Hi, our beam-and-pin kits do well with eight- to twelve-year-olds, but nothing in the range really moves. I'd like a radio-controlled tracked stunt car that a child builds by hand from studless beams and pins, without tools, then pulls apart and builds again. Plan on 50,000 kits a year. It's a mid-priced toy: cost matters, but it has to survive play.

It must fit the pieces children already own: 8 mm grid, round holes of 4.85 mm with a 6.2 x 0.8 mm counterbore at each end, cross holes 4.8 mm across with 1.85 mm slots. Built, it should stay within 250 mm long, 190 wide and 250 high, and under 600 g. It runs from a 7.2 V rechargeable pack for 20 minutes, does at least 0.5 m/s on the flat, spins on the spot on carpet, and climbs a 15 degree ramp, carpeted or bare board. The body should visibly give when it lands. After a fall from a sofa, say 500 mm, pieces may pop off but nothing may break. If a track jams while the child keeps the stick pushed over, nothing may overheat. It listens to our present 2.4 GHz handset at 15 m. EN 71 and EN 62115 apply; getting at the battery must take a screwdriver, and must leave no loose screw for a small brother to find.

We have our own toolroom and moulding hall, plus printing, welding, assembly and packing lines. Our usual suppliers do stampings, turned and sintered parts, die castings, rubber, film, springs, motors, batteries and circuit boards.

# The design

## What the tracks have to pull

I size the drive at the 600 g limit, a weight of 5.9 N.

- Ramp: 5.9 x sin 15° / 2 = 0.76 N a track, plus rolling losses.
- Spin on carpet: with friction of 1 and the weight on the end road wheels, each track needs weight x ground length / (2 x track spacing).

The second case sets the layout. The tracks stand 132 mm apart.

| Choice | Option | Result |
|---|---|---|
| Ground length | All wheels on the floor, 168 mm | 3.8 N a track to spin |
| | **Ends raised, 72 mm on the floor** | 1.6 N a track |
| Track | Rubber band | One length only, so it fits one model |
| | **Snap-together links** | Any length, built by hand |
| Gearing | Two stages of 5.4:1 | 54-tooth wheels, about 28 mm across |
| | **Three stages, 28.8:1** | Largest wheel under 19 mm across |
| Springing | Sprung road wheels | Track goes slack (below) |
| | **Sprung body** | Track path stays fixed |

Each track has its own motor, so running them apart steers and spins the car with no steering gear.

## Motor, gears and axle

A 130-size brushed motor gives 13,000 rpm free, 1.8 mN m running and 6 mN m stalled. The stages are 10:30, 10:32 and 12:36 at module 0.5. They fit in the height that the 20.1 mm motor already needs.

- Running pull: 0.0018 x 28.8 x 0.8 / 0.02055 m = 2.0 N a track, against 1.6 N needed.
- Stalled pull: 6.7 N. On the floor a track slips first; only a held track stalls its motor.
- Speed: running torque costs 30 % of the free speed, and an estimated 1.4 ohm in the circuit another 8 %. That leaves about 280 rpm x 127 mm of track a turn = 0.59 m/s.
- Output teeth, stalled: 15.4 N / (3.4 x 0.5 x form factor 0.3) = 30 MPa.
- Drive axle, stalled: 6.7 N acts 14 mm outside the rail, on a section modulus of 7.3 mm³, so it bends at 13 MPa. The 138 N mm of torque adds 138 x 1.8 / 18 = 14 MPa of shear, with a torsion constant of about 18 mm⁴. Together they make √(13² + 3 x 14²) = 28 MPa, against a yield near 60 MPa for acetal; the sharp inner corners add to it, so repeated stalls are to be tested.

Acetal and nylon gears alternate, so no gear runs on its own material.

## A track without a tensioner

Thirty-eight links at 12.7 mm make 482.6 mm, about 1.2 mm more than the taut path. If all of it gathers in the 168 mm top run, the sag is √(3 x 168 x 1.2 / 8) = 9 mm. The hangers leave 14.7 mm free.

Sprung road wheels would spoil this. Lifting them 5 mm frees another 5 mm of chain, and the sag becomes 20 mm. So the road wheels hang on rigid triangles of beams, and a cross member ties the front pair together.

One ten-tooth wheel serves as drive sprocket, idler and road wheel. That is eight copies from one mould, in two colours.

Plain acetal may slip on a bare ramp. So two rubber studs snap into the holes of each link, and carry the car 1 mm clear of the hard tread.

## A body that gives

The hood's spine rocks on an axle between two risers, and two struts hold up the cab. A 5 mm stroke turns the body 3.8°, or about 8 mm at the tail.

Each spring has 0.5 mm wire, 6.6 mm outside diameter and five active coils: 0.54 N/mm. It works from 1.5 N fitted to 4.2 N bottomed, where the wire bears about 590 MPa. The preload holds an estimated five times the body's weight. The car therefore stands level, and the body moves on hard landings and when pressed, not on every ripple.

## Pieces that small hands can join and part

A pin's slit end has a 5.5 mm lip that squeezes through the 4.85 mm hole. The back of the lip is a ramp, so the pin also pulls out. I estimate 11 to 15 N each way.

Axles must turn in round holes yet grip in cross holes. They are 4.72 mm across with 1.8 mm arms, which alone would be 0.05 mm loose in the system's 1.85 mm slots. So one pair of arms thickens to 1.92 mm at its roots, 0.07 mm over the slot, and the hub springs a little as the axle goes in.

## One closed drive module

Separate motors and a battery box would put leads and gears in the child's hands. Instead the factory closes motors, gears, board, switch and pack into one module with system holes on its sides. The motors stand back to back, 0.8 mm between their shaft ends. The output faces are 87.8 mm apart, which leaves 3.1 mm to the links on each side.

In play, all leads stay inside. Motors, switch and battery lead come with keyed plugs, so nothing is soldered in the shell. The six-cell NiMH pack is taken out and unplugged to charge. The battery lead reaches out of the bay, and a cable tie takes the pull. The door has a tab and a captive M2.5 screw in a brass insert: the undone screw's thread stops on the door's lip.

For a jam, the controller rests a motor for 5 s once it has drawn over 0.6 A for 1 s. The bridge limits current to 1.33 A, and each motor has a resettable fuse. A held motor then takes 6 to 8 W for one second in six, or 1.0 to 1.3 W on average. At an estimated 35 K/W the can stays near 70 °C in a 25 °C room, below the softening of ABS at about 95 °C. A track that only drags may draw just under 0.6 A for good: 0.6² x 7.2 / 1.3 = 2.0 W, or 95 °C. So the controller needs a slower second limit near 0.5 A (74 °C, and still above the 0.4 A of normal running), which isn't in the model yet.

## Materials and moulds

At 50,000 kits, and with many copies in each kit, moulding wins for every plastic piece.

| Pieces | Material | Process and what it asks |
|---|---|---|
| Beams, bushes, wheels | ABS | Moulds parted at mid thickness or through the web; holes drafted both ways |
| Connectors, blocks, racks, strut sleeves | ABS | Slides for crossing holes |
| Hood, fairings, wing | ABS | 1.3 mm skins, slides for the edge holes |
| Module shells, door | ABS | 2 mm shell walls, seats split at the seam |
| Links, pins, axles, plungers | Acetal | Springy and slippery; pins and axles lie in the parting |
| Gears | Acetal, PA6 | Moulded teeth, pin gates |
| Lamps; whip | PC; HDPE | Polished mould; plain two-part mould |
| Tread studs | EPDM rubber | Moulded by the rubber supplier; the lip strips out of the mould |
| Strut springs | Spring steel | Coiled, blackened |
| Receiver board | FR4 | Two layers, soldered by the board supplier |

Motors, gear pins, screws, insert, switch, pack, plugs, sockets and cable tie are bought.

## Building and service

At the factory, motors drop into the lower shell and the gears roll in one after another. Board and plugs follow, then the upper shell with six screws, and last the pack and its door. The factory also presses the studs into the links.

The child builds outward from the module: side frames, wheels, cross member, spine, cowl and struts, cab, trim. The tracks snap shut last. A worn link is swapped by hand.

## Check against the brief

| Target | Verdict |
|---|---|
| 250 x 190 x 250 mm | Met: 219 x 170 x 222 |
| Under 600 g | Estimated 550 g, of which the studs are 18 g; to be weighed |
| 7.2 V pack | Met |
| 20 minutes | 0.3 Ah / 0.8 A = 22 min; thin margin, to be tested |
| 0.5 m/s | 0.59 m/s calculated; to be tested |
| Spin on carpet | 1.6 N needed at a friction of 1, 2.0 N available, which covers a friction of 1.25. The rubber studs may come near that; to be tested |
| 15° ramp | Pull is enough, and tipping is estimated at 20° at steady speed. A full-stick start may lift the nose, so the controller must learn to start softly. Bare board needs friction of 0.27, which plain acetal may not give. The rubber studs should give an estimated 0.5 or more; to be tested on bare board |
| Body gives | 8 mm of travel at the tail, but the preload holds it still up to about 5 g; to be tested on landings |
| 500 mm fall | Likely missed on a raised end: its axle yields at 60 x 7.3 / 14 = 31 N, only five times the car's weight. It needs an outer support or a stronger axle material, as the system's holes fix the section; then to be tested |
| Jammed track | Missed by estimate, at 95 °C, while a track drags; to be tested once the second limit is in |
| Handset at 15 m | To be tested |
| System holes | Met on the beams' round holes; some holes in panels, links, wheels and module have one counterbore or none. Those miss the brief and stay open: add the counterbores, or ask the buyer. Met on the cross holes: 4.8 mm across, with plain 1.85 mm slots. The axles carry the grip, 1.92 mm at the roots of one pair of arms, so they're sized to hold in pieces that children already own as well; to be tested in old and new ones |
| Building by hand | Forces to be tested, new and after many rebuilds |
| Battery access | Screwdriver needed: met. The screw's hold in the door is to be tested |
| EN 71, EN 62115 | To be tested |
| Price | Not costed; to be worked out before moulds are ordered |

Besides the misses above, the weakest point is the cross-hole grip. With moulds only 0.02 mm off, the push-on force may range from 2 to 36 N, so the moulds for axles and cross holes must be tuned. Pieces that children already own can't be tuned, and in a long piece the force may change when the axle is given a quarter turn. The tread is the other trade-off: hard links wear well and snap together, but grip smooth floors poorly, so they need 152 small studs a kit. The studs' wear and their hold in the links are to be tested.

design.py (build123d, millimetres) builds the pieces and their assembly, and ends with product, the parts list, where each made piece names the folder of its shop programs. Part 1 of 3:

FILE: design.py
"""Radio-controlled tracked stunt car, built from a studless beam-and-pin kit. The nose points to -x."""

import math
from collections import defaultdict
from functools import cache

from build123d import *


# ---- The building system's standard sizes. Its friction fits need moulds that are tuned to 0.02
PITCH = 8
GAP = 0.1  # every piece ends this far inside its grid cell
THICK = PITCH - 2 * GAP  # along a hole
WIDE = 7.4
HOLE_D = 4.85  # at its waist; the draft opens it to 4.9
COUNTERBORE_D, COUNTERBORE_DEPTH = 6.2, 0.8
SOCKET_LENGTH = THICK - COUNTERBORE_DEPTH  # a one-sided hole: the pin's lip catches behind it
AXLE_D, AXLE_ARM, STOP_AXLE = 4.72, 1.8, 5.5  # the running play in a pin hole comes off the nominal 4.8
CROSS_D, CROSS_ARM = 4.8, 1.85
AXLE_GRIP = 1.92  # one pair of arms thickens to this at its roots and the other is clear, so the hub gives and a hand slides it on
PIN_D, PIN_BORE, COLLAR_D = 4.93, 3, 6  # a friction pin: its slit tube is a little over the hole's waist
LIP_D, LIP_LENGTH, LIP_RAMP, LIP_LAND, LIP_TIP_D = 5.5, 0.75, 0.3, 0.05, 4.8
SLIT_WIDTH, SLIT_DEPTH = 1.2, 6.5
RELIEF_WIDTH, RELIEF_FROM, RELIEF_R = 2.4, 1.5, 0.6  # the slit widens behind the lip, so that a prong goes in and out with 11 to 15 N
BAND_D, BAND_LENGTH, BAND_RAMP, BAND_RIDGE = 4.7, 3.8, 0.4, 0.8  # the long pin's unslit band bears on two ridges only, so it springs oval in a hole
STUD_D, STUD_HEIGHT, BALL_D, BALL_RISE = 4.8, 1.7, 6.2, 1.6
TUBE_D, TUBE_FLATS, ELBOW_ANGLE = 7.3, 6.9, 135
POCKET_BASE, POCKET_FROM, POCKET_TO, POCKET_DEPTH = 2.4, 1, 2.6, 2.8
DRAFT, SHUT_OFF_DRAFT = 0.6, 3
SLOPE = math.tan(math.radians(DRAFT))
OVER = 0.3  # cutters run this far past a face

# ---- Trim
RACK_MODULE, RACK_GAPS, CHEEK = 1, 7, 1.5
LAMP_D, LAMP_BARREL_D, LAMP_BARREL, LAMP_FLANGE, LAMP_GRIP = 7.8, 6.9, 2, 1.2, 0.04
WHIP_D, WHIP_HEIGHT, WHIP_LEAN = 3.2, 80, 11.5
SKIN = 1.3
CUP_D, CUP_BORE = 10, 7.8
HOOD_CROWN_R, HOOD_FLAT, HOOD_NOTCH, HOOD_TAIL, HOOD_APRON = 57, 4, (15, -1.8), 75.8, 1.5
HOOD_EDGE = [(HOOD_TAIL, 12), (73, 20.5), (66, 25), (54, 27.7), (33, 31), (12, 34.3), (-THICK / 2, 35)]
HOOD_LUGS, HOOD_FRONT_HOLES, HOOD_CUP = (3, 5), (0, 2, 3), (1, 4)  # in holes from the panel's front inner hole
HOOD_LEDGE, HOOD_RIM_Y, HOOD_RIM_Z = 3, 33.8, -9.5  # the ledge's width in the notch; the middle and the foot of the outer rim
HOOD_POCKET_TOPS, HOOD_POCKET = (1.2, -0.2, -2.2), (4.4, 5.4)  # width, depth
FAIRING_FACE, FAIRING_FLAT, FAIRING_R = 4.5, 4.5, 16
FAIRING_EDGE = [(35, THICK / 2), (38.5, 1), (36.5, -3), (31, -7.5), (20, -11)]
FAIRING_LUG, FAIRING_RIM, FAIRING_WINDOW = 24, 4.2, (7, 4, -7)  # width, height, place
FAIRING_SEAM = (0.5, 0.3)  # width, depth; the leaf's two halves are moulded as one
WING_R, WING_BOW_R, WING_LIP, WING_APRON = 4.1, 40, 34, 8

# ---- Track and wheels
# The pitch holds under pull, with the hinges' play taken up. 38 links are 1.2 longer than the taut path, so the top run hangs 9 at most, and 14.7 is free
LINK_PITCH, LINKS, LINK_WIDTH, LINK_LENGTH = 12.7, 38, 38, 11.7
PLATE_UNDER, PLATE_TOP, TREAD_TOP = 2.4, 3.6, 5  # above the hinge axis
TREAD_STUD = 1  # the rubber studs stand this far out of the tread
RIB, RIB_SPACING, RING_D, TIP_RIM, TIP_BEVEL = 0.9, 4, 7.6, 2.2, 1.2
BAR_D, HOOK_BORE, HOOK_MOUTH, HOOK_R, HOOK_RELIEF = 2.6, 2.9, 2, 2.7, 1.2
HOOK_IN, HOOK_OUT, LINK_PLAY, LUG_R, LUG_THICK, NOTCH_AT = 3.4, 5.4, 0.2, 2.1, 1.6, 3.2
TEETH = 10
PITCH_R = LINK_PITCH / 2 / math.sin(math.pi / TEETH)
TIP_R, TOOTH_WIDTH, TOOTH_POCKET, SEAT_R, SEAT_FLARE = 21.7, 5.8, (4, 5.6), 1.7, 25
ROOT_R = PITCH_R - BAR_D / 2 - GAP / 2  # the seats carry the bars on the pitch circle
DRUM_D, DRUM_WIDTH, DRUM_WALL, WEB, HUB_OFFSET = 30, 11.6, 1.2, 1.6, 2
TRACK_Y, LINK_RANGE = 66, (-60, 6)
RUN, FRAMES = 10, 6

# ---- Heights, from the floor up. Holes are counted from the windscreen header, in pitches
HANGER, HANGER_SPREAD = 4 * PITCH, 2 * PITCH
ROAD_Z = TREAD_TOP + TREAD_STUD + PITCH_R
RAIL_Z = ROAD_Z + math.sqrt(HANGER**2 - (HANGER_SPREAD / 2) ** 2)
RAIL_ROW = -11.5
ROOF_Z = RAIL_Z - RAIL_ROW * PITCH
IDLER_HOLE, FRONT_ROAD_HOLE, REAR_ROAD_HOLE, DRIVE_HOLE = -13, -7, 2, 8  # the road wheels stand evenly between the ends
PIVOT, STRUT_FOOT, STRUT_HEAD = (-8, -7), (3, -9), (7, -4)

# ---- Spring struts
STRUT_LENGTH = PITCH * math.dist(STRUT_FOOT, STRUT_HEAD)
STROKE, EYE_PLAY = 5, 0.25
SLEEVE_LENGTH, SLEEVE_FLOOR, SLEEVE_BORE, WINDOW_END, WINDOW_WIDTH = 33, 16, 4.1, 24, 2.4
SEAT_AT, SPIGOT_D, SPIGOT_LENGTH, ROD_D = 5, 5.2, 1.2, 3.8
BARB_SPAN, BARB_WIDTH, FORK_DEPTH, FORK_WIDTH = 5.1, 1.9, 10, 1.7
SPRING_D, SPRING_WIRE, SPRING_COILS, SPRING_FREE = 6.6, 0.5, 5, 16
SPRING_FITTED = STRUT_LENGTH - SLEEVE_LENGTH - SEAT_AT

# ---- Drive module, from the drive axis; z = 0 is the seam
WALL, SHELL_DRAFT = 2, 1
BOX_FRONT, BOX_REAR, BOX_HALF, BOX_HIGH, BOX_CORNER, EDGE_R = -124, -52, 28, 25, 4, 2.5
WAIST_HALF = 2.5 * PITCH - GAP
POD_FRONT, POD_REAR, POD_HALF, POD_HIGH, POD_R = -42.5, 12.2, 5.5 * PITCH - GAP, 12.4, 11.5
HUMP_FRONT, HUMP_REAR, HUMP_HALF, HUMP_HIGH, HUMP_R = -21, 4, 32, 26, 11.5
NECK_FRONT, NECK_REAR, NECK_HALF, NECK_HIGH, NECK_R = -10, 0, 41.5, 15.5, 4.5
FLANGE_FRONT, FLANGE_REAR, FLANGE_Y, FLANGE_WIDTH, FLANGE_HIGH = -16.5, 7, 39, 3, 14
GUSSET_X, GUSSET_HIGH = 3, 13
LAP_LENGTH, LAP_HIGH = 56, 1.2
DOWELS, DOWEL_D, DOWEL_HIGH, DOWEL_PLAY, LEAD_IN = [(8, s * 24.5) for s in (-1, 1)], 2.2, 3, 0.1, 0.3  # at the gearbox end
FRONT_EAR_HOLES, REAR_EAR_HOLE, LUG_HOLES = (-136, -128), 16, (4, 12, 20)
BOSS_D, PILOT_D, CLEAR_D, WELL_D, WELL_FLOOR = 4.8, 1.7, 2.4, 4.8, 1.6  # for 2.2 tapping screws
SCREW, BOARD_SCREW, TIP_ROOM = 9.5, 6.5, 0.8
PILOT_DEPTH = SCREW - WELL_FLOOR + TIP_ROOM
CASE_SCREWS = [(x, s * y, z) for x, y, z in ((-101, 20, 14), (-62, 20, 14), (-7, 17, 0)) for s in (-1, 1)]

# ---- Battery bay. To be charged, the pack is taken out and unplugged in the open, from a flying lead that is stowed in a locker above it
BAY_FRONT, BAY_REAR, BAY_HALF, BAY_TOP, BAY_WALL = -120.2, -55.8, 22.8, 3.2, 1.6
PACK, PACK_PLAY, PACK_GRAMS = (60, 44, 15), 0.6, 85  # six 2/3 AA cells with their tabs, insulators and sleeve
LOCKER_REAR, LOCKER_TOP, LOCKER_WALL, NOTCH_WIDTH, NOTCH_Z = -107.4, 22.6, 1.4, 2.8, 16.4
SM_SOCKET, SM_PLUG, SM_MATED, SM_LATCH, SM_X = (15, 7.8, 6.2), (15, 5.7, 4.1), 23, (6, 3, 2.6), -112.3  # JST SM, two poles
DOOR, DOOR_HALF, DOOR_SCREW, TAB_WIDTH, TAB_REACH, TAB_RISE = 1.6, 24.4, (-48, -10), 10, 2.2, 1.2
CAPTIVE_D, CAPTIVE_LENGTH, CAPTIVE_THREAD, CAPTIVE_NECK, CAPTIVE_HEAD = 2.5, 10, 4, 1.8, (5, 2.1)  # M2.5 captive screw
TURRET_D, TURRET_BORE, RETAINER_D, RETAINER = 6.4, 3.1, 2, 1.5  # the door's boss, and the lip that keeps the screw in it
INSERT_D, INSERT_LENGTH, INSERT_ROOM = 3.5, 4, 1.5  # M2.5 brass insert

# ---- Board, plugs and leads
BOARD_X, BOARD_Z, BOARD, BOARD_HOLES, BOARD_RESTS = -81, 10, (48, 33, 1.6), ((-20, -12.5), (8.5, 12.5)), ((-15, 12.5), (8.5, -12.5))
XH = dict(socket=(11.5, 7.4, 6.1), plug=(7.5, 5.7, 4.1), out=2.6, pitch=2.5)  # JST XH, two poles, side entry
PH = dict(socket=(7.6, 5.9, 4.8), plug=(6.85, 4.6, 3.3), out=2, pitch=2)  # JST PH likewise
SOCKETS = {"battery": (XH, -11.4), "left": (PH, -3.55), "right": (PH, 3.55), "switch": (XH, 11.4)}  # along the board's rear edge
PLUG_GRIP, KEY = 0.04, (1, 0.6)
STATUS_LAMP_AT, STATUS_HOLE_D = (-6.5, 13.5), 2.4
LEAD_D, LEAD_R, TIE_WIDTH, TIE_THICK, TIE_HEAD = 1.2, 3.7, 2.5, 1, 4
SWITCH_AT, SWITCH, KNOB, SWITCH_THROW, SWITCH_PINS, FENCE = (-47.5, 9.5), (6, 12, 6), (3, 3, 4.5), 3, 5.08, 1.2
KEEPER, KEEPER_AT = (1.6, 8), (SWITCH_AT[0] + 2.2, SWITCH_AT[1] + 1.5)  # the rib that holds the switch down

# ---- Gearing, 28.8 : 1 a side
MODULE, SHIFT, BACKLASH, PRESSURE_ANGLE = 0.5, 0.3, 0.08, 20
STAGES, ROLL_IN = ((10, 30), (10, 32), (12, 36)), 12  # each wheel is rolled so many degrees round its pinion into its seats
RATIO = math.prod(wheel / pinion for pinion, wheel in STAGES)
MOTOR_X, FIRST_X, SECOND_X = (-sum(MODULE * (p + w) / 2 for p, w in STAGES[k:]) for k in range(3))
MOTOR_D, MOTOR_FLATS, MOTOR_LENGTH, SHAFT_D, SHAFT_OUT, SHAFT_LENGTH = 20.1, 15.1, 25, 2, 9.4, 38  # size 130 can
NOSE_D, NOSE_LENGTH, TAIL_D, TAIL_LENGTH, ARMATURE = 6.15, 1.7, 10, 2.3, (12, 19)
TAG_AT, TAG_OUT = (-22.5, 2.5), 1.5
MOTOR_FACE, BULKHEAD, CRADLE_Y, RIB_THICK, PAD_WIDTH = 29, 1.4, 17, 1.2, 4.2  # the two shafts' rear ends stand 0.8 apart
VENT, VENT_ROWS = (12, 1.6), (7, 11, 15)  # under each motor
GEARS_FROM, GEARS_TO, FACE_WIDTH, GEAR_GAP = MOTOR_FACE + NOSE_LENGTH, 40.9, 3, 0.4
GEAR_PIN_D, GEAR_PIN_LENGTH, GEAR_PIN_FROM, GEAR_BORE, GEAR_HUB_D = 2, 14, 28.8, 2.15, 4
GATE_NOTCH, GATE_SUNK = (1.8, 1.5), 0.5  # across an idler gear's thrust face: the gate's stub stays below it
JOURNAL_D, STUB_D, THRUST_D, SOCKET_BOSS_D, RUN_PLAY, SEAT_PLAY, PINION_GRIP = 7.4, 3, 9, 6.4, 0.2, 0.04, 0.05
MOTOR_RPM, MOTOR_STALL, MOTOR_RATED, GEAR_EFFICIENCY = 13000, 0.006, 0.0018, 0.8  # N m

X, Y, Z = Vector(1, 0, 0), Vector(0, 1, 0), Vector(0, 0, 1)
BASE = (Align.CENTER, Align.CENTER, Align.MIN)


def placed(origin, x_dir=X, z_dir=Z):
    return Location(Plane(Vector(origin), x_dir=x_dir, z_dir=z_dir))


# ======== Features that many pieces share


@cache
def pin_hole(play=0.0):
    """The system's pin hole along z, counterbored at both ends."""
    r, floor, end = (HOLE_D + play) / 2, THICK / 2 - COUNTERBORE_DEPTH, THICK / 2 + OVER
    half = [(r + SLOPE * floor, floor), (COUNTERBORE_D / 2, floor), (COUNTERBORE_D / 2 + SLOPE * (end - floor), end), (0, end)]
    with BuildPart() as hole:
        with BuildSketch(Plane.XZ):
            Polygon(*[(x, -z) for x, z in half[::-1]], (r, 0), *half, align=None)
        revolve(axis=Axis.Z)
    return hole.part


@cache
def pin_socket():
    """A pin hole with one counterbore: its mouth is at z = 0, and it runs to -z."""
    r, deep = HOLE_D / 2, SOCKET_LENGTH + OVER
    with BuildPart() as hole:
        with BuildSketch(Plane.XZ):
            Polygon((0, -deep), (r, -deep), (r + SLOPE * (deep - COUNTERBORE_DEPTH), -COUNTERBORE_DEPTH),
                    (COUNTERBORE_D / 2, -COUNTERBORE_DEPTH), (COUNTERBORE_D / 2 + SLOPE * (COUNTERBORE_DEPTH + OVER), OVER), (0, OVER), align=None)
        revolve(axis=Axis.Z)
    return hole.part


@cache
def cross_socket(depth):
    """The system's cross hole: its mouth is at z = 0, and it narrows to -z."""
    r, arm = CROSS_D / 2, CROSS_ARM / 2
    half = [(arm, -r), (arm, -arm), (r, -arm), (r, arm), (arm, arm), (arm, r)]
    with BuildPart() as hole:
        with BuildSketch(Plane.XY.offset(-depth)):
            Polygon(*half, *[(-x, -y) for x, y in half], align=None)
        extrude(amount=depth + OVER, taper=-DRAFT)
    return hole.part


@cache
def cross_hole(length=THICK):
    """A cross hole right through, with its waist at z = 0."""
    with BuildPart() as hole:
        with Locations((0, 0, length / 2)):
            add(cross_socket(length / 2))
        mirror(about=Plane.XY)
    return hole.part


@cache
def pocket():
    """The three-cornered pocket between two holes, on the +y side, sunk from z = 0."""
    with BuildPart() as core:
        with BuildSketch(Plane.XY.offset(-POCKET_DEPTH)):
            Polygon((0, POCKET_FROM), (POCKET_BASE / 2, POCKET_TO), (-POCKET_BASE / 2, POCKET_TO), align=None)
        extrude(amount=POCKET_DEPTH + OVER, taper=-DRAFT)
    return core.part


def drafted(length, width, z0, z1, at=(0, 0), corner=0.0, angle=DRAFT, along=None, radius=0.0):
    """A block of that size at z0, narrowing toward z1; its far edges along one axis may be rounded."""
    with BuildPart() as block:
        with BuildSketch(Plane.XY.offset(z0)):
            with Locations(at):
                RectangleRounded(length, width, corner) if corner else Rectangle(length, width)
        extrude(amount=abs(z1 - z0), dir=(0, 0, math.copysign(1, z1 - z0)), taper=angle)
        if radius:
            far = block.edges().group_by(Axis.Z)[-1 if z1 > z0 else 0]
            fillet(far.filter_by(along) if along else far, radius)
    return block.part


def post(d, z0, z1, at=(0, 0), angle=DRAFT):
    """A round of diameter d at z0, narrowing toward z1 (widening, with a negative angle)."""
    far = d / 2 - abs(z1 - z0) * math.tan(math.radians(angle))
    return Solid.make_cone(d / 2, far, abs(z1 - z0), Plane((*at, z0), z_dir=(0, 0, z1 - z0)))


def ring(length=THICK):
    """The round body about one hole, drafted both ways from z = 0."""
    with BuildPart() as body:
        with BuildSketch():
            Circle(WIDE / 2)
        extrude(amount=length / 2, both=True, taper=DRAFT)
    return body.part


def on_grid(holes):
    return [(PITCH * x, PITCH * y) for x, y in holes]


def bow(a, b, r, big_r):
    """Centre of the arc of radius big_r that wraps the circles of radius r about a and b, bulging left of a to b."""
    a, b = Vector(a), Vector(b)
    return (a + b) / 2 + (b - a).normalized().cross(Z) * math.sqrt((big_r - r) ** 2 - (b - a).length ** 2 / 4)


# ======== Beams

BEAM_L = dict(legs=[((0, 0), (3, 0)), ((0, 0), (0, 1))], holes=[(0, 0), (1, 0), (2, 0), (0, 1)], crosses=[(3, 0)])
BEAM_T = dict(legs=[((-1, 0), (1, 0)), ((0, 0), (0, 2))], holes=[(-1, 0), (0, 0), (1, 0), (0, 1), (0, 2)], crosses=[])
BEAM_ROOF = dict(legs=[((0, 0), (6, 0)), ((6, 0), (8, 2)), ((8, 2), (8, 4))],
                 holes=[*((k, 0) for k in range(1, 7)), (8, 2), (8, 3)], crosses=[(0, 0), (8, 4)])


def straight(count):
    return dict(legs=[((0, 0), (count - 1, 0))], holes=[(k, 0) for k in range(count)], crosses=[])


def beam(legs, holes, crosses):
    """A beam along its legs, with pockets between the holes. A slanted leg has one long hole."""
    pockets, slots = [], []
    for a, b in ([Vector(p) for p in on_grid(leg)] for leg in legs):
        way, length = (b - a).normalized(), (b - a).length
        slanted = abs(way.X * way.Y) > 0.1
        if slanted:
            slots.append((placed((a + b) / 2, way), length - 2 * PITCH))
        for s in (PITCH / 2, length - PITCH / 2) if slanted else [PITCH * (k + 0.5) for k in range(round(length / PITCH))]:
            for side in (1, -1):
                place = placed(a + way * s + Z * THICK / 2, way * side)
                middle = (place * Pos(0, POCKET_TO)).position
                if all((middle - other).length > POCKET_BASE + 1 for _, other in pockets):
                    pockets.append((place, middle))
    with BuildPart() as part:
        with BuildSketch():
            for a, b in (on_grid(leg) for leg in legs):
                SlotCenterPoint(((a[0] + b[0]) / 2, (a[1] + b[1]) / 2), b, WIDE)
        extrude(amount=THICK / 2, taper=DRAFT)
        with Locations(*[place for place, _ in pockets]):
            add(pocket(), mode=Mode.SUBTRACT)
        for place, length in slots:
            with BuildSketch(Plane(place)):
                SlotCenterToCenter(length, HOLE_D)
            extrude(amount=THICK / 2, taper=-DRAFT, mode=Mode.SUBTRACT)
            with BuildSketch(Plane(place).offset(THICK / 2 - COUNTERBORE_DEPTH)):
                SlotCenterToCenter(length, COUNTERBORE_D)
            extrude(amount=COUNTERBORE_DEPTH, taper=-DRAFT, mode=Mode.SUBTRACT)
        mirror(about=Plane.XY)
        with Locations(*on_grid(holes)):
            add(pin_hole(), mode=Mode.SUBTRACT)
        if crosses:
            with Locations(*on_grid(crosses)):
                add(cross_hole(), mode=Mode.SUBTRACT)
    return part.part


def make_beam_3():
    return beam(**straight(3))


def make_beam_5():
    return beam(**straight(5))


def make_beam_9():
    return beam(**straight(9))


def make_beam_11():
    return beam(**straight(11))


def make_beam_15():
    return beam(**straight(15))


def make_l_beam():
    return beam(**BEAM_L)


def make_t_beam():
    return beam(**BEAM_T)


def make_roof_rail():
    return beam(**BEAM_ROOF)


def rack_cross_holes(side):
    return [placed((s * 2 * PITCH, side * WIDE / 2, 0), X, Y * side) * cross_socket(CHEEK + GAP) for s in (-1, 1)]


def make_rack():
    """Seven holes long: upright pin holes at the ends, cross holes in open cheeks next to them, teeth between."""
    tooth_pitch, depth = math.pi * RACK_MODULE, 2.25 * RACK_MODULE
    flank = math.tan(math.radians(PRESSURE_ANGLE))
    root = tooth_pitch / 4 - 1.25 * RACK_MODULE * flank
    with BuildPart() as part:
        with BuildSketch():
            SlotCenterToCenter(6 * PITCH, WIDE)
        extrude(amount=THICK / 2, both=True, taper=DRAFT)
        with BuildSketch(Plane.XZ):
            with Locations((0, THICK / 2)), GridLocations(tooth_pitch, 0, RACK_GAPS, 1):
                Polygon((-root, -depth), (root, -depth), (root + depth * flank, 0), (-root - depth * flank, 0), align=None)
        extrude(amount=WIDE, both=True, mode=Mode.SUBTRACT)
        add(drafted(RACK_GAPS * tooth_pitch, WIDE - 2 * CHEEK, -THICK / 2, 0), mode=Mode.SUBTRACT)
        with BuildSketch():
            with GridLocations(4 * PITCH, 0, 2, 1):
                Rectangle(COUNTERBORE_D, WIDE - 2 * CHEEK)
        extrude(amount=THICK / 2, both=True, taper=-DRAFT, mode=Mode.SUBTRACT)
        add(rack_cross_holes(1) + rack_cross_holes(-1), mode=Mode.SUBTRACT)
        with GridLocations(6 * PITCH, 0, 2, 1):
            add(pin_hole(), mode=Mode.SUBTRACT)
    return part.part


# ======== Connectors and bushes

ARM = 1.5 * PITCH - GAP


def tube(x0, x1):
    """A connector's barrel along x, with two flats and four facets."""
    with BuildPart() as barrel:
        with BuildSketch(Plane.YZ.offset(x0)):
            Circle(TUBE_D / 2)
            Rectangle(TUBE_D + 1, TUBE_FLATS, mode=Mode.INTERSECT)
            Rectangle(TUBE_FLATS, TUBE_FLATS, rotation=45, mode=Mode.INTERSECT)
        extrude(amount=x1 - x0)
    return barrel.part


def arm_socket(angle):
    return Rot(0, 0, angle) * placed((ARM, 0, 0), Y, X) * cross_socket(THICK + GAP)


def woven_socket(side):  # a window in each third, in place of a slanted core
    """The thirds of the elbow's slanted socket that the upper (side 1) or lower mould half forms."""
    arm, r, third, lean = CROSS_ARM / 2, CROSS_D / 2, PITCH / 3, PITCH / 2 * math.tan(math.radians(SHUT_OFF_DRAFT))
    half = [(arm, -r), (arm + SLOPE * (r - arm), -arm), (r, -arm), (r + SLOPE * PITCH, PITCH / 2)]
    with BuildPart() as cores:
        with BuildSketch(Plane.YZ):
            Polygon(*[(-y, side * z) for y, z in half[::-1]], *[(y, side * z) for y, z in half], align=None)
        extrude(amount=2 * PITCH, both=True)
        with BuildSketch(Plane.XZ):
            for k in (1,) if side > 0 else (0, 2):
                x0, x1 = PITCH / 2 + k * third, PITCH / 2 + (k + 1) * third + (OVER if k == 2 else 0)
                Polygon((x0 + lean, -side * PITCH / 2), (x1 - lean, -side * PITCH / 2), (x1 + lean, side * PITCH / 2), (x0 - lean, side * PITCH / 2), align=None)
        extrude(amount=PITCH, both=True, mode=Mode.INTERSECT)
    return [core.rotate(Axis.Z, ELBOW_ANGLE) for core in cores.solids()]


def connector(angles, *holes):
    """A ring with a barrel at each of the angles."""
    with BuildPart() as part:
        add(ring())
        for angle in angles:
            add(tube(GAP, ARM), rotation=(0, 0, angle))
        for core in holes:
            add(core, mode=Mode.SUBTRACT)
    return part.part


def make_end_connector():
    return connector([0], pin_hole(), arm_socket(0))


def make_straight_connector():
    return connector([0, 180], pin_hole(), arm_socket(0), arm_socket(180))


def make_elbow_connector():
    return connector([0, ELBOW_ANGLE], pin_hole(), arm_socket(0), *woven_socket(1), *woven_socket(-1))


def make_whip_holder():
    return connector([0], cross_hole(), arm_socket(0))


def joiner_hole():
    return placed((0, 0, 0), Y, X) * cross_hole(2 * (PITCH - GAP))


def make_axle_joiner():
    with BuildPart() as part:
        add(tube(GAP - PITCH, PITCH - GAP))
        add(joiner_hole(), mode=Mode.SUBTRACT)
    return part.part


def crosswise_pin_hole():
    return placed((0, 0, 0), X, Y) * pin_hole()


def fork_gaps():
    with BuildPart() as gaps:
        with BuildSketch(Plane.XZ):
            with GridLocations(2 * PITCH + 1, 0, 2, 1):
                Rectangle(PITCH, THICK - 2 * CHEEK)
        extrude(amount=THICK / 2 + OVER, both=True, taper=-DRAFT)
    return gaps.part


def make_forked_block():
    """A pin hole across the middle, and a cross hole through a fork at each end."""
    with BuildPart() as part:
        with BuildSketch():
            SlotCenterToCenter(2 * PITCH, WIDE)
        extrude(amount=THICK / 2, both=True, taper=DRAFT)
        add([crosswise_pin_hole(), fork_gaps()], mode=Mode.SUBTRACT)
        with GridLocations(2 * PITCH, 0, 2, 1):
            add(cross_socket(CHEEK + GAP).moved(Pos(0, 0, THICK / 2)), mode=Mode.SUBTRACT)
            add(cross_socket(CHEEK + GAP).moved(Rot(180, 0, 0) * Pos(0, 0, THICK / 2)), mode=Mode.SUBTRACT)
    return part.part


def make_cross_block():
    """A pin hole, and one pitch from it a cross hole at right angles."""
    with BuildPart() as part:
        with BuildSketch():
            SlotCenterPoint((0, 0), (PITCH, 0), THICK)
        extrude(amount=THICK / 2, both=True, taper=DRAFT)
        with BuildSketch(Plane.XZ):
            SlotCenterPoint((PITCH, 0), (2 * PITCH, 0), WIDE)
        extrude(amount=THICK, both=True, mode=Mode.INTERSECT)
        add(crosswise_pin_hole(), mode=Mode.SUBTRACT)
        with Locations((PITCH, 0)):
            add(cross_hole(), mode=Mode.SUBTRACT)
    return part.part


def bush(length):
    r, end = WIDE / 2, length / 2
    half = [(r - SLOPE * end, end - OVER), (r - SLOPE * end - OVER, end), (0, end)]
    with BuildPart() as part:
        with BuildSketch(Plane.XZ):
            Polygon(*[(x, -z) for x, z in half[::-1]], (r, 0), *half, align=None)
        revolve(axis=Axis.Z)
        add(cross_hole(length), mode=Mode.SUBTRACT)
    return part.part


def make_bush():
    return bush(THICK)


def make_half_bush():
    return bush(PITCH / 2 - GAP)


def make_spacer():
    with BuildPart() as part:
        add(ring())
        add(pin_hole(), mode=Mode.SUBTRACT)
    return part.part


# ======== Axles and pins, along x


def axle(x0, x1):
    with BuildPart() as part:
        with BuildSketch(Plane.YZ.offset(x0)):
            Rectangle(AXLE_D + 1, AXLE_ARM)
            Rectangle(AXLE_ARM, AXLE_D + 1)
            half = [(AXLE_ARM / 2, -AXLE_D / 2), (AXLE_GRIP / 2, -AXLE_ARM / 2), (AXLE_GRIP / 2, AXLE_ARM / 2), (AXLE_ARM / 2, AXLE_D / 2)]
            Polygon(*half, *[(-y, -z) for y, z in half], align=None)
        extrude(amount=x1 - x0)
        with BuildSketch():
            r, lead = AXLE_D / 2, 0.5
            Polygon((x0, 0), (x1, 0), (x1, r - lead), (x1 - lead, r), (x0 + lead, r), (x0, r - lead), align=None)
        revolve(axis=Axis.X, mode=Mode.INTERSECT)
    return part.part


def plain_axle(count):
    return axle(GAP - count * PITCH / 2, count * PITCH / 2 - GAP)


def make_axle_2():
    return plain_axle(2)


def make_axle_3():
    return plain_axle(3)


def make_axle_5():
    return plain_axle(5)


def make_axle_7():
    return plain_axle(7)


def make_stop_axle():
    """A wheel's axle. Its head lies in the counterbore of the beam that it turns in."""
    with BuildPart() as part:
        add(axle(GAP, STOP_AXLE * PITCH - GAP))
        with BuildSketch(Plane.YZ.offset(GAP)):
            Circle(COLLAR_D / 2 - GAP)
        extrude(amount=COUNTERBORE_DEPTH - GAP)
    return part.part


def prong(count, start=0.0):
    """One end of a friction pin, from its collar at x = start: a slit tube with a lip that snaps into the far counterbore, and pulls out again."""
    end, r, crest = count * PITCH - GAP, PIN_D / 2, (LIP_D + GAP) / 2
    lip = end - LIP_LENGTH
    with BuildPart() as part:
        with BuildSketch():
            Polygon((start, 0), (end, 0), (end, LIP_TIP_D / 2), (lip + LIP_RAMP + LIP_LAND, crest), (lip + LIP_RAMP, crest), (lip, r),
                    (COUNTERBORE_DEPTH, r), (COUNTERBORE_DEPTH, COLLAR_D / 2), (start, COLLAR_D / 2), align=None)
        revolve(axis=Axis.X)
        with Locations((end, 0, 0)):
            Box(SLIT_DEPTH, SLIT_WIDTH, PITCH, mode=Mode.SUBTRACT)
        with BuildSketch():
            with Locations((end - RELIEF_FROM, 0)):
                RectangleRounded(SLIT_DEPTH - RELIEF_FROM, RELIEF_WIDTH, RELIEF_R, align=(Align.MAX, Align.CENTER))
        extrude(amount=PITCH / 2, both=True, mode=Mode.SUBTRACT)
        with BuildSketch(Plane.YZ.offset(lip)):  # each lip is a crescent, so that the squeezed end is as round as the hole
            Circle(COLLAR_D)
            SlotOverall(LIP_D, HOLE_D, mode=Mode.SUBTRACT)
        extrude(amount=2 * LIP_LENGTH, mode=Mode.SUBTRACT)
    return part.part


def pin_bore(x0, x1):
    """The core of a pin, from x0 out through its end at x1."""
    return placed((x0, 0, 0), Y, X * (x1 - x0)) * post(PIN_BORE - abs(x1 - x0) * SLOPE, 0, abs(x1 - x0) + OVER, angle=-DRAFT)


PIN_CORES = {"pin": [(0, PITCH), (0, -PITCH)], "long": [(PITCH / 2, 2 * PITCH), (PITCH / 2, -PITCH)], "axle": [(1.2, PITCH)],
             "stud": [(0, PITCH), (0, -STUD_HEIGHT)], "ball": [(-BALL_RISE - 1, PITCH)], "ring": [(PITCH / 2, 1.5 * PITCH)]}


def pin(kind, *bodies):
    with BuildPart() as part:
        add(bodies)
        add([pin_bore(*core) for core in PIN_CORES[kind]], mode=Mode.SUBTRACT)
    return part.part


def make_pin():
    return pin("pin", prong(1), Rot(0, 0, 180) * prong(1))


def make_long_pin():
    with BuildPart() as band:
        with BuildSketch():
            ramp_end = BAND_LENGTH / 2 + BAND_RAMP
            half = [(BAND_LENGTH / 2, BAND_D / 2), (ramp_end, PIN_D / 2), (ramp_end, COLLAR_D / 2)]
            Polygon(*half, *[(-x, y) for x, y in half[::-1]], align=None)
        revolve(axis=Axis.X)
        Box(PITCH, PITCH, BAND_RIDGE, mode=Mode.SUBTRACT)
    with BuildPart() as long_end:
        add(prong(2))
        with BuildSketch():  # a window lets the middle length give in its hole
            with Locations((PITCH - GAP - RELIEF_FROM, 0)):
                RectangleRounded(SLIT_DEPTH - RELIEF_FROM, RELIEF_WIDTH, RELIEF_R, align=(Align.MAX, Align.CENTER))
        extrude(amount=PITCH / 2, both=True, mode=Mode.SUBTRACT)
        with Locations((PITCH - GAP, 0, 0)):
            add(band.part, mode=Mode.SUBTRACT)
    return pin("long", long_end.part, Rot(0, 0, 180) * prong(1))


def make_axle_pin():
    return pin("axle", prong(1, GAP), axle(GAP - PITCH, COUNTERBORE_DEPTH))


def make_long_axle_pin():
    return pin("axle", prong(1, GAP), axle(GAP - 2 * PITCH, COUNTERBORE_DEPTH))


def make_stud_pin():
    return pin("stud", prong(1), Solid.make_cylinder(STUD_D / 2, STUD_HEIGHT, Plane((0, 0, 0), z_dir=-X)))


def make_ball_pin():
    with BuildPart() as ball:
        with BuildSketch():
            with Locations((-BALL_RISE, 0)):
                Circle(BALL_D / 2)
            Rectangle(PITCH, PITCH, align=(Align.MAX, Align.MIN), mode=Mode.INTERSECT)
        revolve(axis=Axis.X)
    return pin("ball", prong(1), ball.part)


def make_ring_pin():
    with BuildPart() as eye:
        add(ring())
        add(Solid.make_cylinder(COLLAR_D / 2, PITCH / 2, Plane((0, 0, 0), z_dir=X)))
        add(pin_hole(), mode=Mode.SUBTRACT)
    return pin("ring", eye.part, Pos(PITCH / 2, 0, 0) * prong(1))


# ======== Trim


def make_lamp():
    """A clear round plate, pressed over a stud at z = 0."""
    top = LAMP_BARREL + LAMP_FLANGE
    with BuildPart() as part:
        with BuildSketch(Plane.XZ):
            bore = (STUD_D - LAMP_GRIP) / 2
            Polygon((bore, 0), (LAMP_BARREL_D / 2, 0), (LAMP_BARREL_D / 2, LAMP_BARREL), (LAMP_D / 2, LAMP_BARREL), (LAMP_D / 2, top),
                    (STUD_D / 2, top), (STUD_D / 2, top + STUD_HEIGHT), (0, top + STUD_HEIGHT), (0, LAMP_BARREL), (bore, LAMP_BARREL), align=None)
        revolve(axis=Axis.Z)
        fillet(part.edges().group_by(Axis.Z)[-1], OVER)
    return part.part


def make_whip():
    """A soft rod on a cross foot. It rises along x and leans toward y."""
    with BuildPart() as part:
        with BuildLine() as spine:
            TangentArc((THICK / 2 - 1, 0), (WHIP_HEIGHT, WHIP_LEAN), tangent=(1, 0.04))
        with BuildSketch(Plane(spine.line @ 0, z_dir=spine.line % 0)):
            Circle(WHIP_D / 2)
        sweep(path=spine.line)
        fillet(part.faces().sort_by(Axis.X)[-1].edges(), WHIP_D / 2 - 0.2)
        add(axle(-THICK / 2, THICK / 2 + GAP))
        split(bisect_by=Plane.YZ.offset(-THICK / 2))
        with Locations(placed((THICK / 2, 0, 0), Y, X)):
            Cone(AXLE_D / 2 + GAP, WHIP_D / 2 + GAP, 1.2, align=BASE)
    return part.part


def under_hood(drop):
    """All that lies more than drop below the hood's crowned face."""
    top, r, reach = WIDE / 2 - drop, HOOD_CROWN_R - drop, 16 * PITCH
    with BuildPart() as room:
        with BuildSketch(Plane.YZ):
            with Locations((HOOD_FLAT, top - r)):
                Circle(r)
            with Locations((HOOD_FLAT, top)):
                Rectangle(r + PITCH, 2 * r, align=(Align.MAX, Align.MAX))
        extrude(amount=reach, both=True)
    return room.part


def hood_cores():
    """What is cored from the front, and what from the inner edge."""
    front = [placed((-THICK / 2, PITCH * k, -PITCH), Y, -X) * pin_socket() for k in HOOD_FRONT_HOLES]
    for k, top in zip(HOOD_FRONT_HOLES, HOOD_POCKET_TOPS):
        low = THICK / 2 - PITCH + GAP
        front.append(placed((-THICK / 2, PITCH * k, (top + low) / 2), Y, -X) * drafted(HOOD_POCKET[0], top - low, OVER, -HOOD_POCKET[1]))
    return front, [placed((PITCH * k, -THICK / 2, 0), X, -Y) * cross_socket(THICK + GAP) for k in HOOD_LUGS]


def hood_cup():
    at = on_grid([HOOD_CUP])[0]
    return post(CUP_BORE, THICK / 2 - PITCH, PITCH, at, -DRAFT), Pos(*at, -PITCH) * pin_hole()


def make_right_hood():
    """A crowned skin over two cross lugs, a front apron with three pin holes, a ledge in the inner notch, and a rim that runs to the ball pin's cup."""
    front, inner, top, bottom = -THICK / 2, -THICK / 2, WIDE / 2, -PITCH - WIDE / 2
    cup_at, outer = on_grid([HOOD_CUP])[0], HOOD_EDGE[-1][1]
    with BuildPart() as frame:
        add(drafted(HOOD_APRON, outer, top, bottom + 1, (front + HOOD_APRON / 2, outer / 2 - GAP)))
        for first, last in ((HOOD_FRONT_HOLES[0],) * 2, HOOD_FRONT_HOLES[1:]):
            add(drafted(SOCKET_LENGTH + GAP, THICK + PITCH * (last - first), top, bottom,
                        (front + (SOCKET_LENGTH + GAP) / 2, PITCH * (first + last) / 2), along=Axis.X, radius=3.4))
        add([drafted(WIDE, THICK, top, -WIDE / 2, (PITCH * k, 0), along=Axis.Y, radius=3.4) for k in HOOD_LUGS])
        add(post(CUP_D, top, THICK / 2 - PITCH - SKIN, cup_at))
        add(drafted(cup_at[0] - front - OVER, SKIN + OVER, top, HOOD_RIM_Z, ((cup_at[0] + front + OVER) / 2, HOOD_RIM_Y)))
        add(drafted(HOOD_NOTCH[0] - front, HOOD_LEDGE, top - SKIN, top - 2 * SKIN, ((HOOD_NOTCH[0] + front) / 2 + OVER, inner + HOOD_LEDGE / 2)))
        add(under_hood(SKIN / 2), mode=Mode.INTERSECT)
    with BuildPart() as part:
        with BuildSketch():
            with BuildLine():
                Polyline(HOOD_EDGE[-1], (front, HOOD_NOTCH[1]), HOOD_NOTCH, (HOOD_NOTCH[0], inner), (HOOD_TAIL, inner), HOOD_EDGE[0])
                Spline(*HOOD_EDGE)
            make_face()
        extrude(amount=2 * PITCH, both=True)
        add(under_hood(0), mode=Mode.INTERSECT)
        add(under_hood(SKIN), mode=Mode.SUBTRACT)
        add(frame.part)
        with Locations((*cup_at, -PITCH)):
            add(post(WIDE + 2 * GAP, THICK / 2, -THICK / 2))
        for cores in (*hood_cores(), hood_cup()):
            for core in cores:
                add(core, mode=Mode.SUBTRACT)
    return part.part


def make_left_hood():
    with BuildPart() as part:
        add(make_right_hood())
        mirror(about=Plane.XZ, mode=Mode.REPLACE)
    return part.part


def behind_fairing(drop):
    """All that lies more than drop behind the side fairing's face."""
    face, r, knee = FAIRING_FACE - drop, FAIRING_R - drop, THICK / 2 - FAIRING_FLAT
    with BuildPart() as room:
        with BuildSketch(Plane.YZ):
            with Locations((knee, face - r)):
                Circle(r)
                Rectangle(10 * PITCH, 4 * PITCH, align=(Align.CENTER, Align.MAX))
            with Locations((knee, face)):
                Rectangle(5 * PITCH, 2 * r, align=(Align.MIN, Align.MAX))
        extrude(amount=8 * PITCH, both=True)
    return room.part


def fairing_cores():
    cores = []
    for x in (-FAIRING_LUG, FAIRING_LUG):
        cores += [placed((x + s * PITCH / 2, THICK / 2, 0), X, Y) * pin_socket() for s in (-1, 1)]
        cores += [placed((x, THICK / 2, 0), X * s, Y) * pocket() for s in (-1, 1)]
    return cores


def make_side_fairing():
    """A leaf that faces z and curls under, with two upright pin holes near each end."""
    mirrored = [(-x, y) for x, y in FAIRING_EDGE]
    with BuildPart() as seam:
        Box(FAIRING_SEAM[0], 4 * PITCH, 2 * PITCH)
        add(behind_fairing(FAIRING_SEAM[1]), mode=Mode.SUBTRACT)
    with BuildPart() as part:
        with BuildSketch():
            with BuildLine():
                Spline(*FAIRING_EDGE)
                Spline(*mirrored)
                Line(FAIRING_EDGE[0], mirrored[0])
                Line(FAIRING_EDGE[-1], mirrored[-1])
            make_face()
            with Locations((0, FAIRING_WINDOW[2])):
                Ellipse(FAIRING_WINDOW[0] / 2, FAIRING_WINDOW[1] / 2, mode=Mode.SUBTRACT)
        extrude(amount=PITCH, both=True)
        add(behind_fairing(0), mode=Mode.INTERSECT)
        add(behind_fairing(SKIN), mode=Mode.SUBTRACT)
        add(seam.part, mode=Mode.SUBTRACT)
        for x in (-FAIRING_LUG, FAIRING_LUG):
            add(drafted(PITCH + 2 * FAIRING_RIM, SOCKET_LENGTH, FAIRING_FACE - SKIN + OVER, -FAIRING_RIM, (x, COUNTERBORE_DEPTH / 2), along=Axis.Y, radius=FAIRING_RIM - OVER))
        add(fairing_cores(), mode=Mode.SUBTRACT)
    return part.part


WING_EYES, WING_HALF = ((0, 0), (2 * PITCH, -PITCH)), 3.5 * PITCH - GAP


def wing_section(r, back):
    """The bowed face at r from both eyes, running back to z = back."""
    a, b = (Vector(p) for p in WING_EYES)
    centre = bow(a, b, WING_R, WING_BOW_R)
    out = lambda p: centre + (p - centre).normalized() * (WING_BOW_R - WING_R + r)
    with BuildSketch(Plane.YZ) as section:
        with BuildLine():
            RadiusArc(a - X * r, out(a), r)
            ThreePointArc(out(a), out((a + b) / 2), out(b))
            RadiusArc(out(b), b + X * r, r)
            Polyline(b + X * r, (b.X + r + SLOPE * (b.Y - back), back), (a.X - r - SLOPE * (a.Y - back), back), a - X * r)
        make_face()
    return section.sketch


def wing_cores(side):
    return [placed((side * WING_HALF, y, z), Y, X * side) * pin_socket() for y, z in WING_EYES]


def wing_cups():
    y, z = WING_EYES[1]
    return [post(CUP_BORE, z + THICK / 2, PITCH, (s * 2 * PITCH, y), -DRAFT) for s in (-1, 1)]


WING_BACK, WING_HOLES = WING_EYES[1][1] - THICK / 2, [(s * 2 * PITCH, WING_EYES[1][0]) for s in (-1, 1)]


def wing_room():
    """The hollow behind the face, round the four eyes."""
    with BuildPart() as eyes:
        with BuildSketch(Plane.YZ):
            for at, inward in zip(WING_EYES, (1, -1)):
                with Locations(at):
                    Circle(r := WING_R - GAP / 2)
                    Polygon((0, 0), (inward * r, 0), (inward * (r + SLOPE * 2 * PITCH), 2 * PITCH), (0, 2 * PITCH), align=None)
        extrude(amount=WING_HALF, both=True)
        add(drafted(2 * (WING_HALF - SOCKET_LENGTH + 2 * GAP), 8 * PITCH, WING_BACK - 1, 3 * PITCH), mode=Mode.SUBTRACT)
    with BuildPart() as room:
        extrude(wing_section(WING_R - SKIN, WING_BACK - 1), amount=WING_HALF, both=True)
        with BuildSketch(Plane.YZ):
            for y, z in WING_EYES:
                with Locations((y, z)):
                    Rectangle(2 * PITCH, z - WING_BACK + 1, align=(Align.CENTER, Align.MAX))
        extrude(amount=WING_HALF, both=True)
        add(eyes.solids(), mode=Mode.SUBTRACT)
    return room.part


def make_wing():
    """A bowed panel along x that faces z, with two eyes at each end, a lip along each edge and two pin holes through its face."""
    y, z = WING_EYES[1]
    with BuildPart() as room:
        add(wing_room())
        for d, z0, z1 in ((CUP_D, PITCH, z + THICK / 2 - SKIN), (WIDE + 2 * GAP, z + THICK / 2, WING_BACK)):
            add([post(d, z0, z1, at) for at in WING_HOLES], mode=Mode.SUBTRACT)
    with BuildPart() as part:
        extrude(wing_section(WING_R, WING_BACK - 1), amount=WING_HALF, both=True)
        with BuildSketch(Plane.YZ):
            Polygon((-WING_APRON, WING_R - SKIN), (-WING_R, WING_R - SKIN), (-WING_R, 0), (0, 0), (0, WING_R), (-WING_APRON, WING_R), align=None)
        extrude(amount=WING_LIP / 2, both=True)
        add(room.part, mode=Mode.SUBTRACT)
        add(drafted(WING_LIP, SKIN + GAP, z, WING_BACK, (0, y + WING_R - SKIN / 2 - GAP)))
        add([*wing_cups(), *wing_cores(1), *wing_cores(-1)], mode=Mode.SUBTRACT)
        with Locations(*[(*at, z) for at in WING_HOLES]):
            add(pin_hole(), mode=Mode.SUBTRACT)
    return part.part


# ======== Spring strut, along x from each eye

ROD_END, BARB_AT = STRUT_LENGTH - SLEEVE_FLOOR - STROKE, STRUT_LENGTH - WINDOW_END


def sleeve_bore():
    return placed((SLEEVE_FLOOR, 0, 0), Y, X) * post(SLEEVE_BORE, 0, SLEEVE_LENGTH - SLEEVE_FLOOR + OVER, angle=-DRAFT)


def make_strut_sleeve():
    with BuildPart() as part:
        add(ring())
        add(Solid.make_cylinder(TUBE_D / 2, SLEEVE_LENGTH - GAP, Plane((GAP, 0, 0), z_dir=X)))
        with BuildSketch():
            for x0, x1 in ((PITCH / 2 + GAP, SLEEVE_FLOOR - CHEEK), (SLEEVE_FLOOR + GAP, WINDOW_END)):
                with Locations(((x0 + x1) / 2, 0)):
                    Rectangle(x1 - x0, WINDOW_WIDTH)
        extrude(amount=PITCH / 2, both=True, taper=-DRAFT, mode=Mode.SUBTRACT)
        add([pin_hole(EYE_PLAY), sleeve_bore()], mode=Mode.SUBTRACT)
    return part.part


def plunger_fork():
    return placed((ROD_END, 0, 0), Y, X) * drafted(PITCH, FORK_WIDTH, OVER, -FORK_DEPTH)


def make_strut_plunger():
    """Its barbs snap into the sleeve's windows and end the rebound; its tip on the sleeve's floor ends the stroke."""
    with BuildPart() as barbs:
        with BuildSketch(Plane.XZ):
            Polygon((BARB_AT, -BARB_SPAN / 2), (ROD_END, -CHEEK), (ROD_END, CHEEK), (BARB_AT, BARB_SPAN / 2), align=None)
        extrude(amount=BARB_WIDTH / 2, both=True)
        with BuildSketch(Plane.YZ):  # crowned to the sleeve's bore
            SlotOverall(BARB_SPAN - GAP / 2, SLEEVE_BORE, rotation=90)
        extrude(amount=STRUT_LENGTH, mode=Mode.INTERSECT)
    with BuildPart() as part:
        with BuildSketch():
            Polygon((GAP, 0), (ROD_END, 0), (ROD_END, ROD_D / 2), (SEAT_AT + SPIGOT_LENGTH, ROD_D / 2), (SEAT_AT + SPIGOT_LENGTH, SPIGOT_D / 2),
                    (SEAT_AT, SPIGOT_D / 2), (SEAT_AT, TUBE_D / 2), (GAP, TUBE_D / 2), align=None)
        revolve(axis=Axis.X)
        add([ring(), barbs.part])
        add([pin_hole(EYE_PLAY), plunger_fork()], mode=Mode.SUBTRACT)
    return part.part


def make_spring():
    with BuildPart() as part:
        with BuildSketch():
            Circle(SPRING_D / 2)
            Circle(SPRING_D / 2 - SPRING_WIRE, mode=Mode.SUBTRACT)
        extrude(amount=SPRING_FITTED)
    return part.part


# ======== Track


def hook_bore(side):
    """All its play lies toward the link's middle: a bar that pulls on it stands one pitch from the link's own."""
    x = (HOOK_BORE - BAR_D - LINK_PITCH) / 2
    return Solid.make_cylinder(HOOK_BORE / 2, HOOK_OUT - HOOK_IN + 2 * OVER, Plane((x, side * (HOOK_IN - OVER), 0), z_dir=Y * side))

def make_track_link():
    """The tread faces z. Two hooks at -x snap over the bar at +x of the link before."""
    hinge, notch, rib_high = LINK_PITCH / 2, HOOK_OUT + LINK_PLAY, TREAD_TOP - PLATE_TOP
    tongue, tip = -hinge - HOOK_R, LINK_WIDTH / 2
    with BuildPart() as part:
        with BuildSketch(Plane.XY.offset(PLATE_UNDER)):
            Rectangle(LINK_LENGTH, tip, align=(Align.CENTER, Align.MIN))
            Rectangle(-tongue, HOOK_OUT, align=(Align.MAX, Align.MIN))
            with Locations((NOTCH_AT, 0)):
                Rectangle(LINK_LENGTH, notch, align=Align.MIN, mode=Mode.SUBTRACT)
        extrude(amount=PLATE_TOP - PLATE_UNDER)
        with BuildSketch(Plane.XY.offset(PLATE_TOP)):
            with Locations((-RIB_SPACING, 0)):
                Rectangle(RIB, tip, align=(Align.CENTER, Align.MIN))
            for x, start in ((0, PITCH), (RIB_SPACING, notch)):
                with Locations((x, start)):
                    Rectangle(RIB, tip - start, align=(Align.CENTER, Align.MIN))
            with Locations((0, tip)):
                Rectangle(2 * RIB_SPACING + RIB, TIP_RIM, align=(Align.CENTER, Align.MAX))
            with Locations((0, PITCH)):
                Circle(RING_D / 2)
            with Locations((RIB_SPACING, notch)):
                Rectangle(LINK_LENGTH / 2 - RIB_SPACING, LUG_THICK, align=Align.MIN)
        extrude(amount=rib_high)
        with BuildSketch(Plane.XZ.offset(-HOOK_OUT)):  # the tongue's ramp
            Polygon((tongue, PLATE_TOP), (-RIB_SPACING, PLATE_TOP), (-RIB_SPACING, TREAD_TOP), (-hinge, TREAD_TOP), align=None)
        extrude(amount=RIB)
        with BuildSketch(Plane.YZ):
            Polygon((tip - TIP_BEVEL, TREAD_TOP), (tip, PLATE_TOP + GAP), (tip, TREAD_TOP), align=None)
        extrude(amount=LINK_PITCH, both=True, mode=Mode.SUBTRACT)
        with BuildSketch(Plane.XZ.offset(-HOOK_OUT)):  # side wall and hook
            with Locations((-hinge, 0)):
                Circle(HOOK_R)
            Polygon((tongue, 0), (NOTCH_AT - 1, 0), (NOTCH_AT, PLATE_UNDER), (tongue, PLATE_UNDER), align=None)
            with Locations((-hinge, 0)):
                Polygon((-HOOK_MOUTH / 2, 0), (-HOOK_MOUTH / 2, -HOOK_BORE / 2), (-BAR_D / 2, -HOOK_R), (BAR_D / 2, -HOOK_R),
                        (HOOK_MOUTH / 2, -HOOK_BORE / 2), (HOOK_MOUTH / 2, 0), align=None, mode=Mode.SUBTRACT)
            with Locations((-hinge, PLATE_UNDER), (-hinge + HOOK_R + HOOK_RELIEF / 2, PLATE_UNDER)):  # both jaws spring
                Rectangle(HOOK_RELIEF, PLATE_UNDER + HOOK_R, align=(Align.CENTER, Align.MAX), mode=Mode.SUBTRACT)
        extrude(amount=HOOK_OUT - HOOK_IN)
        add(hook_bore(1), mode=Mode.SUBTRACT)
        with BuildSketch(Plane.XZ.offset(-notch - LUG_THICK)):  # the lug that carries the bar
            with Locations((hinge, 0)):
                Circle(LUG_R)
            Polygon((hinge - LUG_R, 0), (LINK_LENGTH / 2, 0), (LINK_LENGTH / 2, PLATE_UNDER), (NOTCH_AT - 0.5, PLATE_UNDER), align=None)
        extrude(amount=LUG_THICK)
        with BuildSketch(Plane.XZ):
            with Locations((hinge, 0)):
                Circle(BAR_D / 2)
        extrude(amount=-notch)
        with Locations((0, PITCH, TREAD_TOP)):
            CounterBoreHole(HOLE_D / 2, COUNTERBORE_D / 2, COUNTERBORE_DEPTH, TREAD_TOP)
        mirror(about=Plane.XZ)
    return part.part


def make_tread_stud():
    """A rubber foot in a link's hole, with the tread's face at z = 0. Its lip snaps behind the plate, clear of the hook and the lug."""
    behind = PLATE_UNDER - TREAD_TOP - GAP / 2
    with BuildPart() as part:
        add(post(COLLAR_D, -COUNTERBORE_DEPTH, TREAD_STUD))
        with Locations((0, 0, behind)):
            Cylinder(PIN_D / 2, -COUNTERBORE_DEPTH - behind, align=BASE)
        with BuildSketch(Plane.XY.offset(behind)):
            SlotOverall(LIP_D, HOLE_D)
        extrude(amount=-LIP_LENGTH)
    return part.part


def make_sprocket():
    """Ten cored teeth round a drum. The hub stands toward -z, where the chassis is; a seat for a link's bar lies on +x."""
    flare = math.radians(SEAT_FLARE)
    heel = Vector(-math.sin(flare), math.cos(flare)) * SEAT_R
    toe = heel + Vector(math.cos(flare), math.sin(flare)) * PITCH / 2
    with BuildPart() as part:
        with BuildSketch():
            Circle(TIP_R)
            with PolarLocations(ROOT_R + SEAT_R, TEETH):
                Circle(SEAT_R, mode=Mode.SUBTRACT)
                Polygon((heel.X, -heel.Y), (toe.X, -toe.Y), (toe.X, toe.Y), (heel.X, heel.Y), align=None, mode=Mode.SUBTRACT)
        extrude(amount=TOOTH_WIDTH / 2, both=True, taper=DRAFT)
        for side in (1, -1):
            with BuildSketch(Plane.XY.offset(side * WEB / 2)):
                Circle(ROOT_R - DRUM_WALL)
                with PolarLocations(TIP_R - DRUM_WALL - TOOTH_POCKET[0] / 2 - OVER, TEETH, 180 / TEETH):
                    RectangleRounded(*TOOTH_POCKET, 1)
            extrude(amount=side * TOOTH_WIDTH, taper=-DRAFT, mode=Mode.SUBTRACT)
            add(post(DRUM_D, 0, side * DRUM_WIDTH / 2, angle=SHELL_DRAFT))
            add(post(DRUM_D - 2 * DRUM_WALL - 2 * GAP, side * WEB / 2, side * DRUM_WIDTH, angle=-SHELL_DRAFT), mode=Mode.SUBTRACT)
            with BuildSketch(Plane.XY.offset(side * WEB / 2)):
                Circle(PITCH + WIDE / 2)
                Circle(PITCH + WIDE / 2 - DRUM_WALL, mode=Mode.SUBTRACT)
                with PolarLocations(PITCH - 0.5, 4, 45):
                    Rectangle(PITCH, DRUM_WALL)
            extrude(amount=side * DRUM_WALL, taper=SHELL_DRAFT)
        add([post(WIDE + 2 * GAP, 0, z, angle=SHELL_DRAFT) for z in (THICK / 2 - HUB_OFFSET, -THICK / 2 - HUB_OFFSET)])
        with PolarLocations(PITCH - 0.5, 4):
            Cylinder(HOLE_D / 2, WEB, mode=Mode.SUBTRACT)
        with Locations((0, 0, -HUB_OFFSET)):
            add(cross_hole(), mode=Mode.SUBTRACT)
    return part.part


# ======== Gears, along z from the inner end of the train; a tooth lies on +x


def teeth(count, shift):
    """Involute outline of a moulded gear."""
    alpha, r = math.radians(PRESSURE_ANGLE), MODULE * count / 2
    base, tip, root = r * math.cos(alpha), r + MODULE * (0.95 + shift), r - MODULE * (1.25 - shift)
    involute = lambda a: math.tan(a) - a
    half = (MODULE * (math.pi / 2 + 2 * shift * math.tan(alpha)) - BACKLASH / 2) / (2 * r) + involute(alpha)
    start = max(base, root)
    radii = [start + (tip - start) * f for f in (0, 0.15, 0.5, 1)]
    flank = [(radius, half - involute(math.acos(base / radius))) for radius in radii]
    with BuildSketch() as outline:
        with BuildLine():
            for k in range(count):
                turn, step = 2 * math.pi * k / count, 2 * math.pi / count
                point = lambda radius, a: (radius * math.cos(turn + a), radius * math.sin(turn + a))
                foot = flank[0][1]
                Spline(*[point(radius, -a) for radius, a in flank])
                Spline(*[point(radius, a) for radius, a in flank])
                Line(point(tip, -flank[-1][1]), point(tip, flank[-1][1]))
                Line(point(root, foot), point(root, step - foot))
                if start > root:
                    for a in (foot, -foot):
                        Line(point(root, a), point(start, a))
        make_face()
    return outline.sketch


TRAIN = GEARS_TO - GEARS_FROM
SECOND_PLANE, THIRD_PLANE = FACE_WIDTH + GEAR_GAP, 2 * (FACE_WIDTH + GEAR_GAP)


def toothed(count, shift, z0, z1):
    with BuildPart() as wheel:
        extrude(Pos(0, 0, z0) * teeth(count, shift), amount=z1 - z0, dir=Z)
    return wheel.part


def make_pinion():
    with BuildPart() as part:
        add(toothed(STAGES[0][0], SHIFT, 0, FACE_WIDTH))
        Hole((SHAFT_D - PINION_GRIP) / 2)
    return part.part


def gear_bore(end):
    """Half of an idler gear's bore, from its waist to the end at z = end."""
    return post(GEAR_BORE, TRAIN / 2, end, angle=-DRAFT)


def gate_notch():
    """Runs from an idler gear's bore out across the inner end of its hub."""
    return drafted(*GATE_NOTCH, 0, GATE_SUNK, (GATE_NOTCH[0], 0), angle=SHUT_OFF_DRAFT)


def make_first_gear():
    with BuildPart() as part:
        add(post(GEAR_HUB_D + 1, GEAR_GAP, 0))
        add(toothed(STAGES[0][1], -SHIFT, GEAR_GAP, FACE_WIDTH))
        add(toothed(STAGES[1][0], SHIFT, FACE_WIDTH, THIRD_PLANE))
        add(post(GEAR_HUB_D - GAP, THIRD_PLANE, TRAIN))
        add([gear_bore(0), gear_bore(TRAIN), gate_notch()], mode=Mode.SUBTRACT)
    return part.part


def make_second_gear():
    with BuildPart() as part:
        add(post(GEAR_HUB_D + 3 * GAP, SECOND_PLANE, 0))
        add(toothed(STAGES[1][1], -SHIFT, SECOND_PLANE, SECOND_PLANE + FACE_WIDTH))
        add(toothed(STAGES[2][0], SHIFT, SECOND_PLANE + FACE_WIDTH, TRAIN))
        add([gear_bore(0), gear_bore(TRAIN), gate_notch()], mode=Mode.SUBTRACT)
    return part.part


OUTPUT_END = POD_HALF - GEARS_FROM


def output_socket():
    return Pos(0, 0, OUTPUT_END) * cross_socket(THICK + GAP)


def make_output_gear():
    shoulder, boss = OUTPUT_END - WALL - RUN_PLAY, OUTPUT_END - PITCH - SKIN
    with BuildPart() as part:
        add(toothed(STAGES[2][1], -SHIFT, THIRD_PLANE, TRAIN))
        add(post(GEAR_HUB_D, boss, 0))
        for d, z0, z1 in ((STUB_D, -BULKHEAD - 1, 0), (SOCKET_BOSS_D, boss, THIRD_PLANE), (THRUST_D, TRAIN, shoulder), (JOURNAL_D, shoulder, OUTPUT_END)):
            with Locations((0, 0, z0)):
                Cylinder(d / 2, z1 - z0, align=BASE)
        add(output_socket(), mode=Mode.SUBTRACT)
    return part.part


# ======== Drive module


def casing(inset, side):
    """The upper (side 1) or lower (side -1) half of the module as a solid, inset from its outside."""
    high = BOX_HIGH if side > 0 else POD_HIGH

    def block(x0, x1, half, top, **rounding):
        return drafted(x1 - x0 - 2 * inset, 2 * (half - inset), 0, side * (top - inset), ((x0 + x1) / 2, 0), angle=SHELL_DRAFT, **rounding)

    with BuildPart() as part:
        add(block(POD_FRONT, POD_REAR, POD_HALF, POD_HIGH))
        fillet(part.edges().group_by(Axis.Z)[-1 if side > 0 else 0].sort_by(Axis.X)[-1], POD_R - inset)
        add(block(BOX_FRONT, BOX_REAR, BOX_HALF, high, corner=BOX_CORNER - inset, radius=EDGE_R - inset))
        add(block(BOX_REAR - PITCH, HUMP_FRONT + PITCH + WALL, WAIST_HALF, high))
        if side > 0:
            add(block(HUMP_FRONT, HUMP_REAR, HUMP_HALF, HUMP_HIGH, along=Axis.Y, radius=HUMP_R - inset))
            add(block(NECK_FRONT, NECK_REAR, NECK_HALF, NECK_HIGH, along=Axis.Y, radius=NECK_R - inset))
        if side > 0 and not inset:  # a flange across each neck, and a gusset from it to the hump
            for s in (-1, 1):
                add(drafted(FLANGE_REAR - FLANGE_FRONT, FLANGE_WIDTH, POD_HIGH - 2 * WALL, FLANGE_HIGH, ((FLANGE_FRONT + FLANGE_REAR) / 2, s * FLANGE_Y), along=Axis.X, radius=1))
            add(drafted(RIB_THICK, 2 * FLANGE_Y, POD_HIGH - WALL, GUSSET_HIGH, (GUSSET_X, 0)))
    return part.part
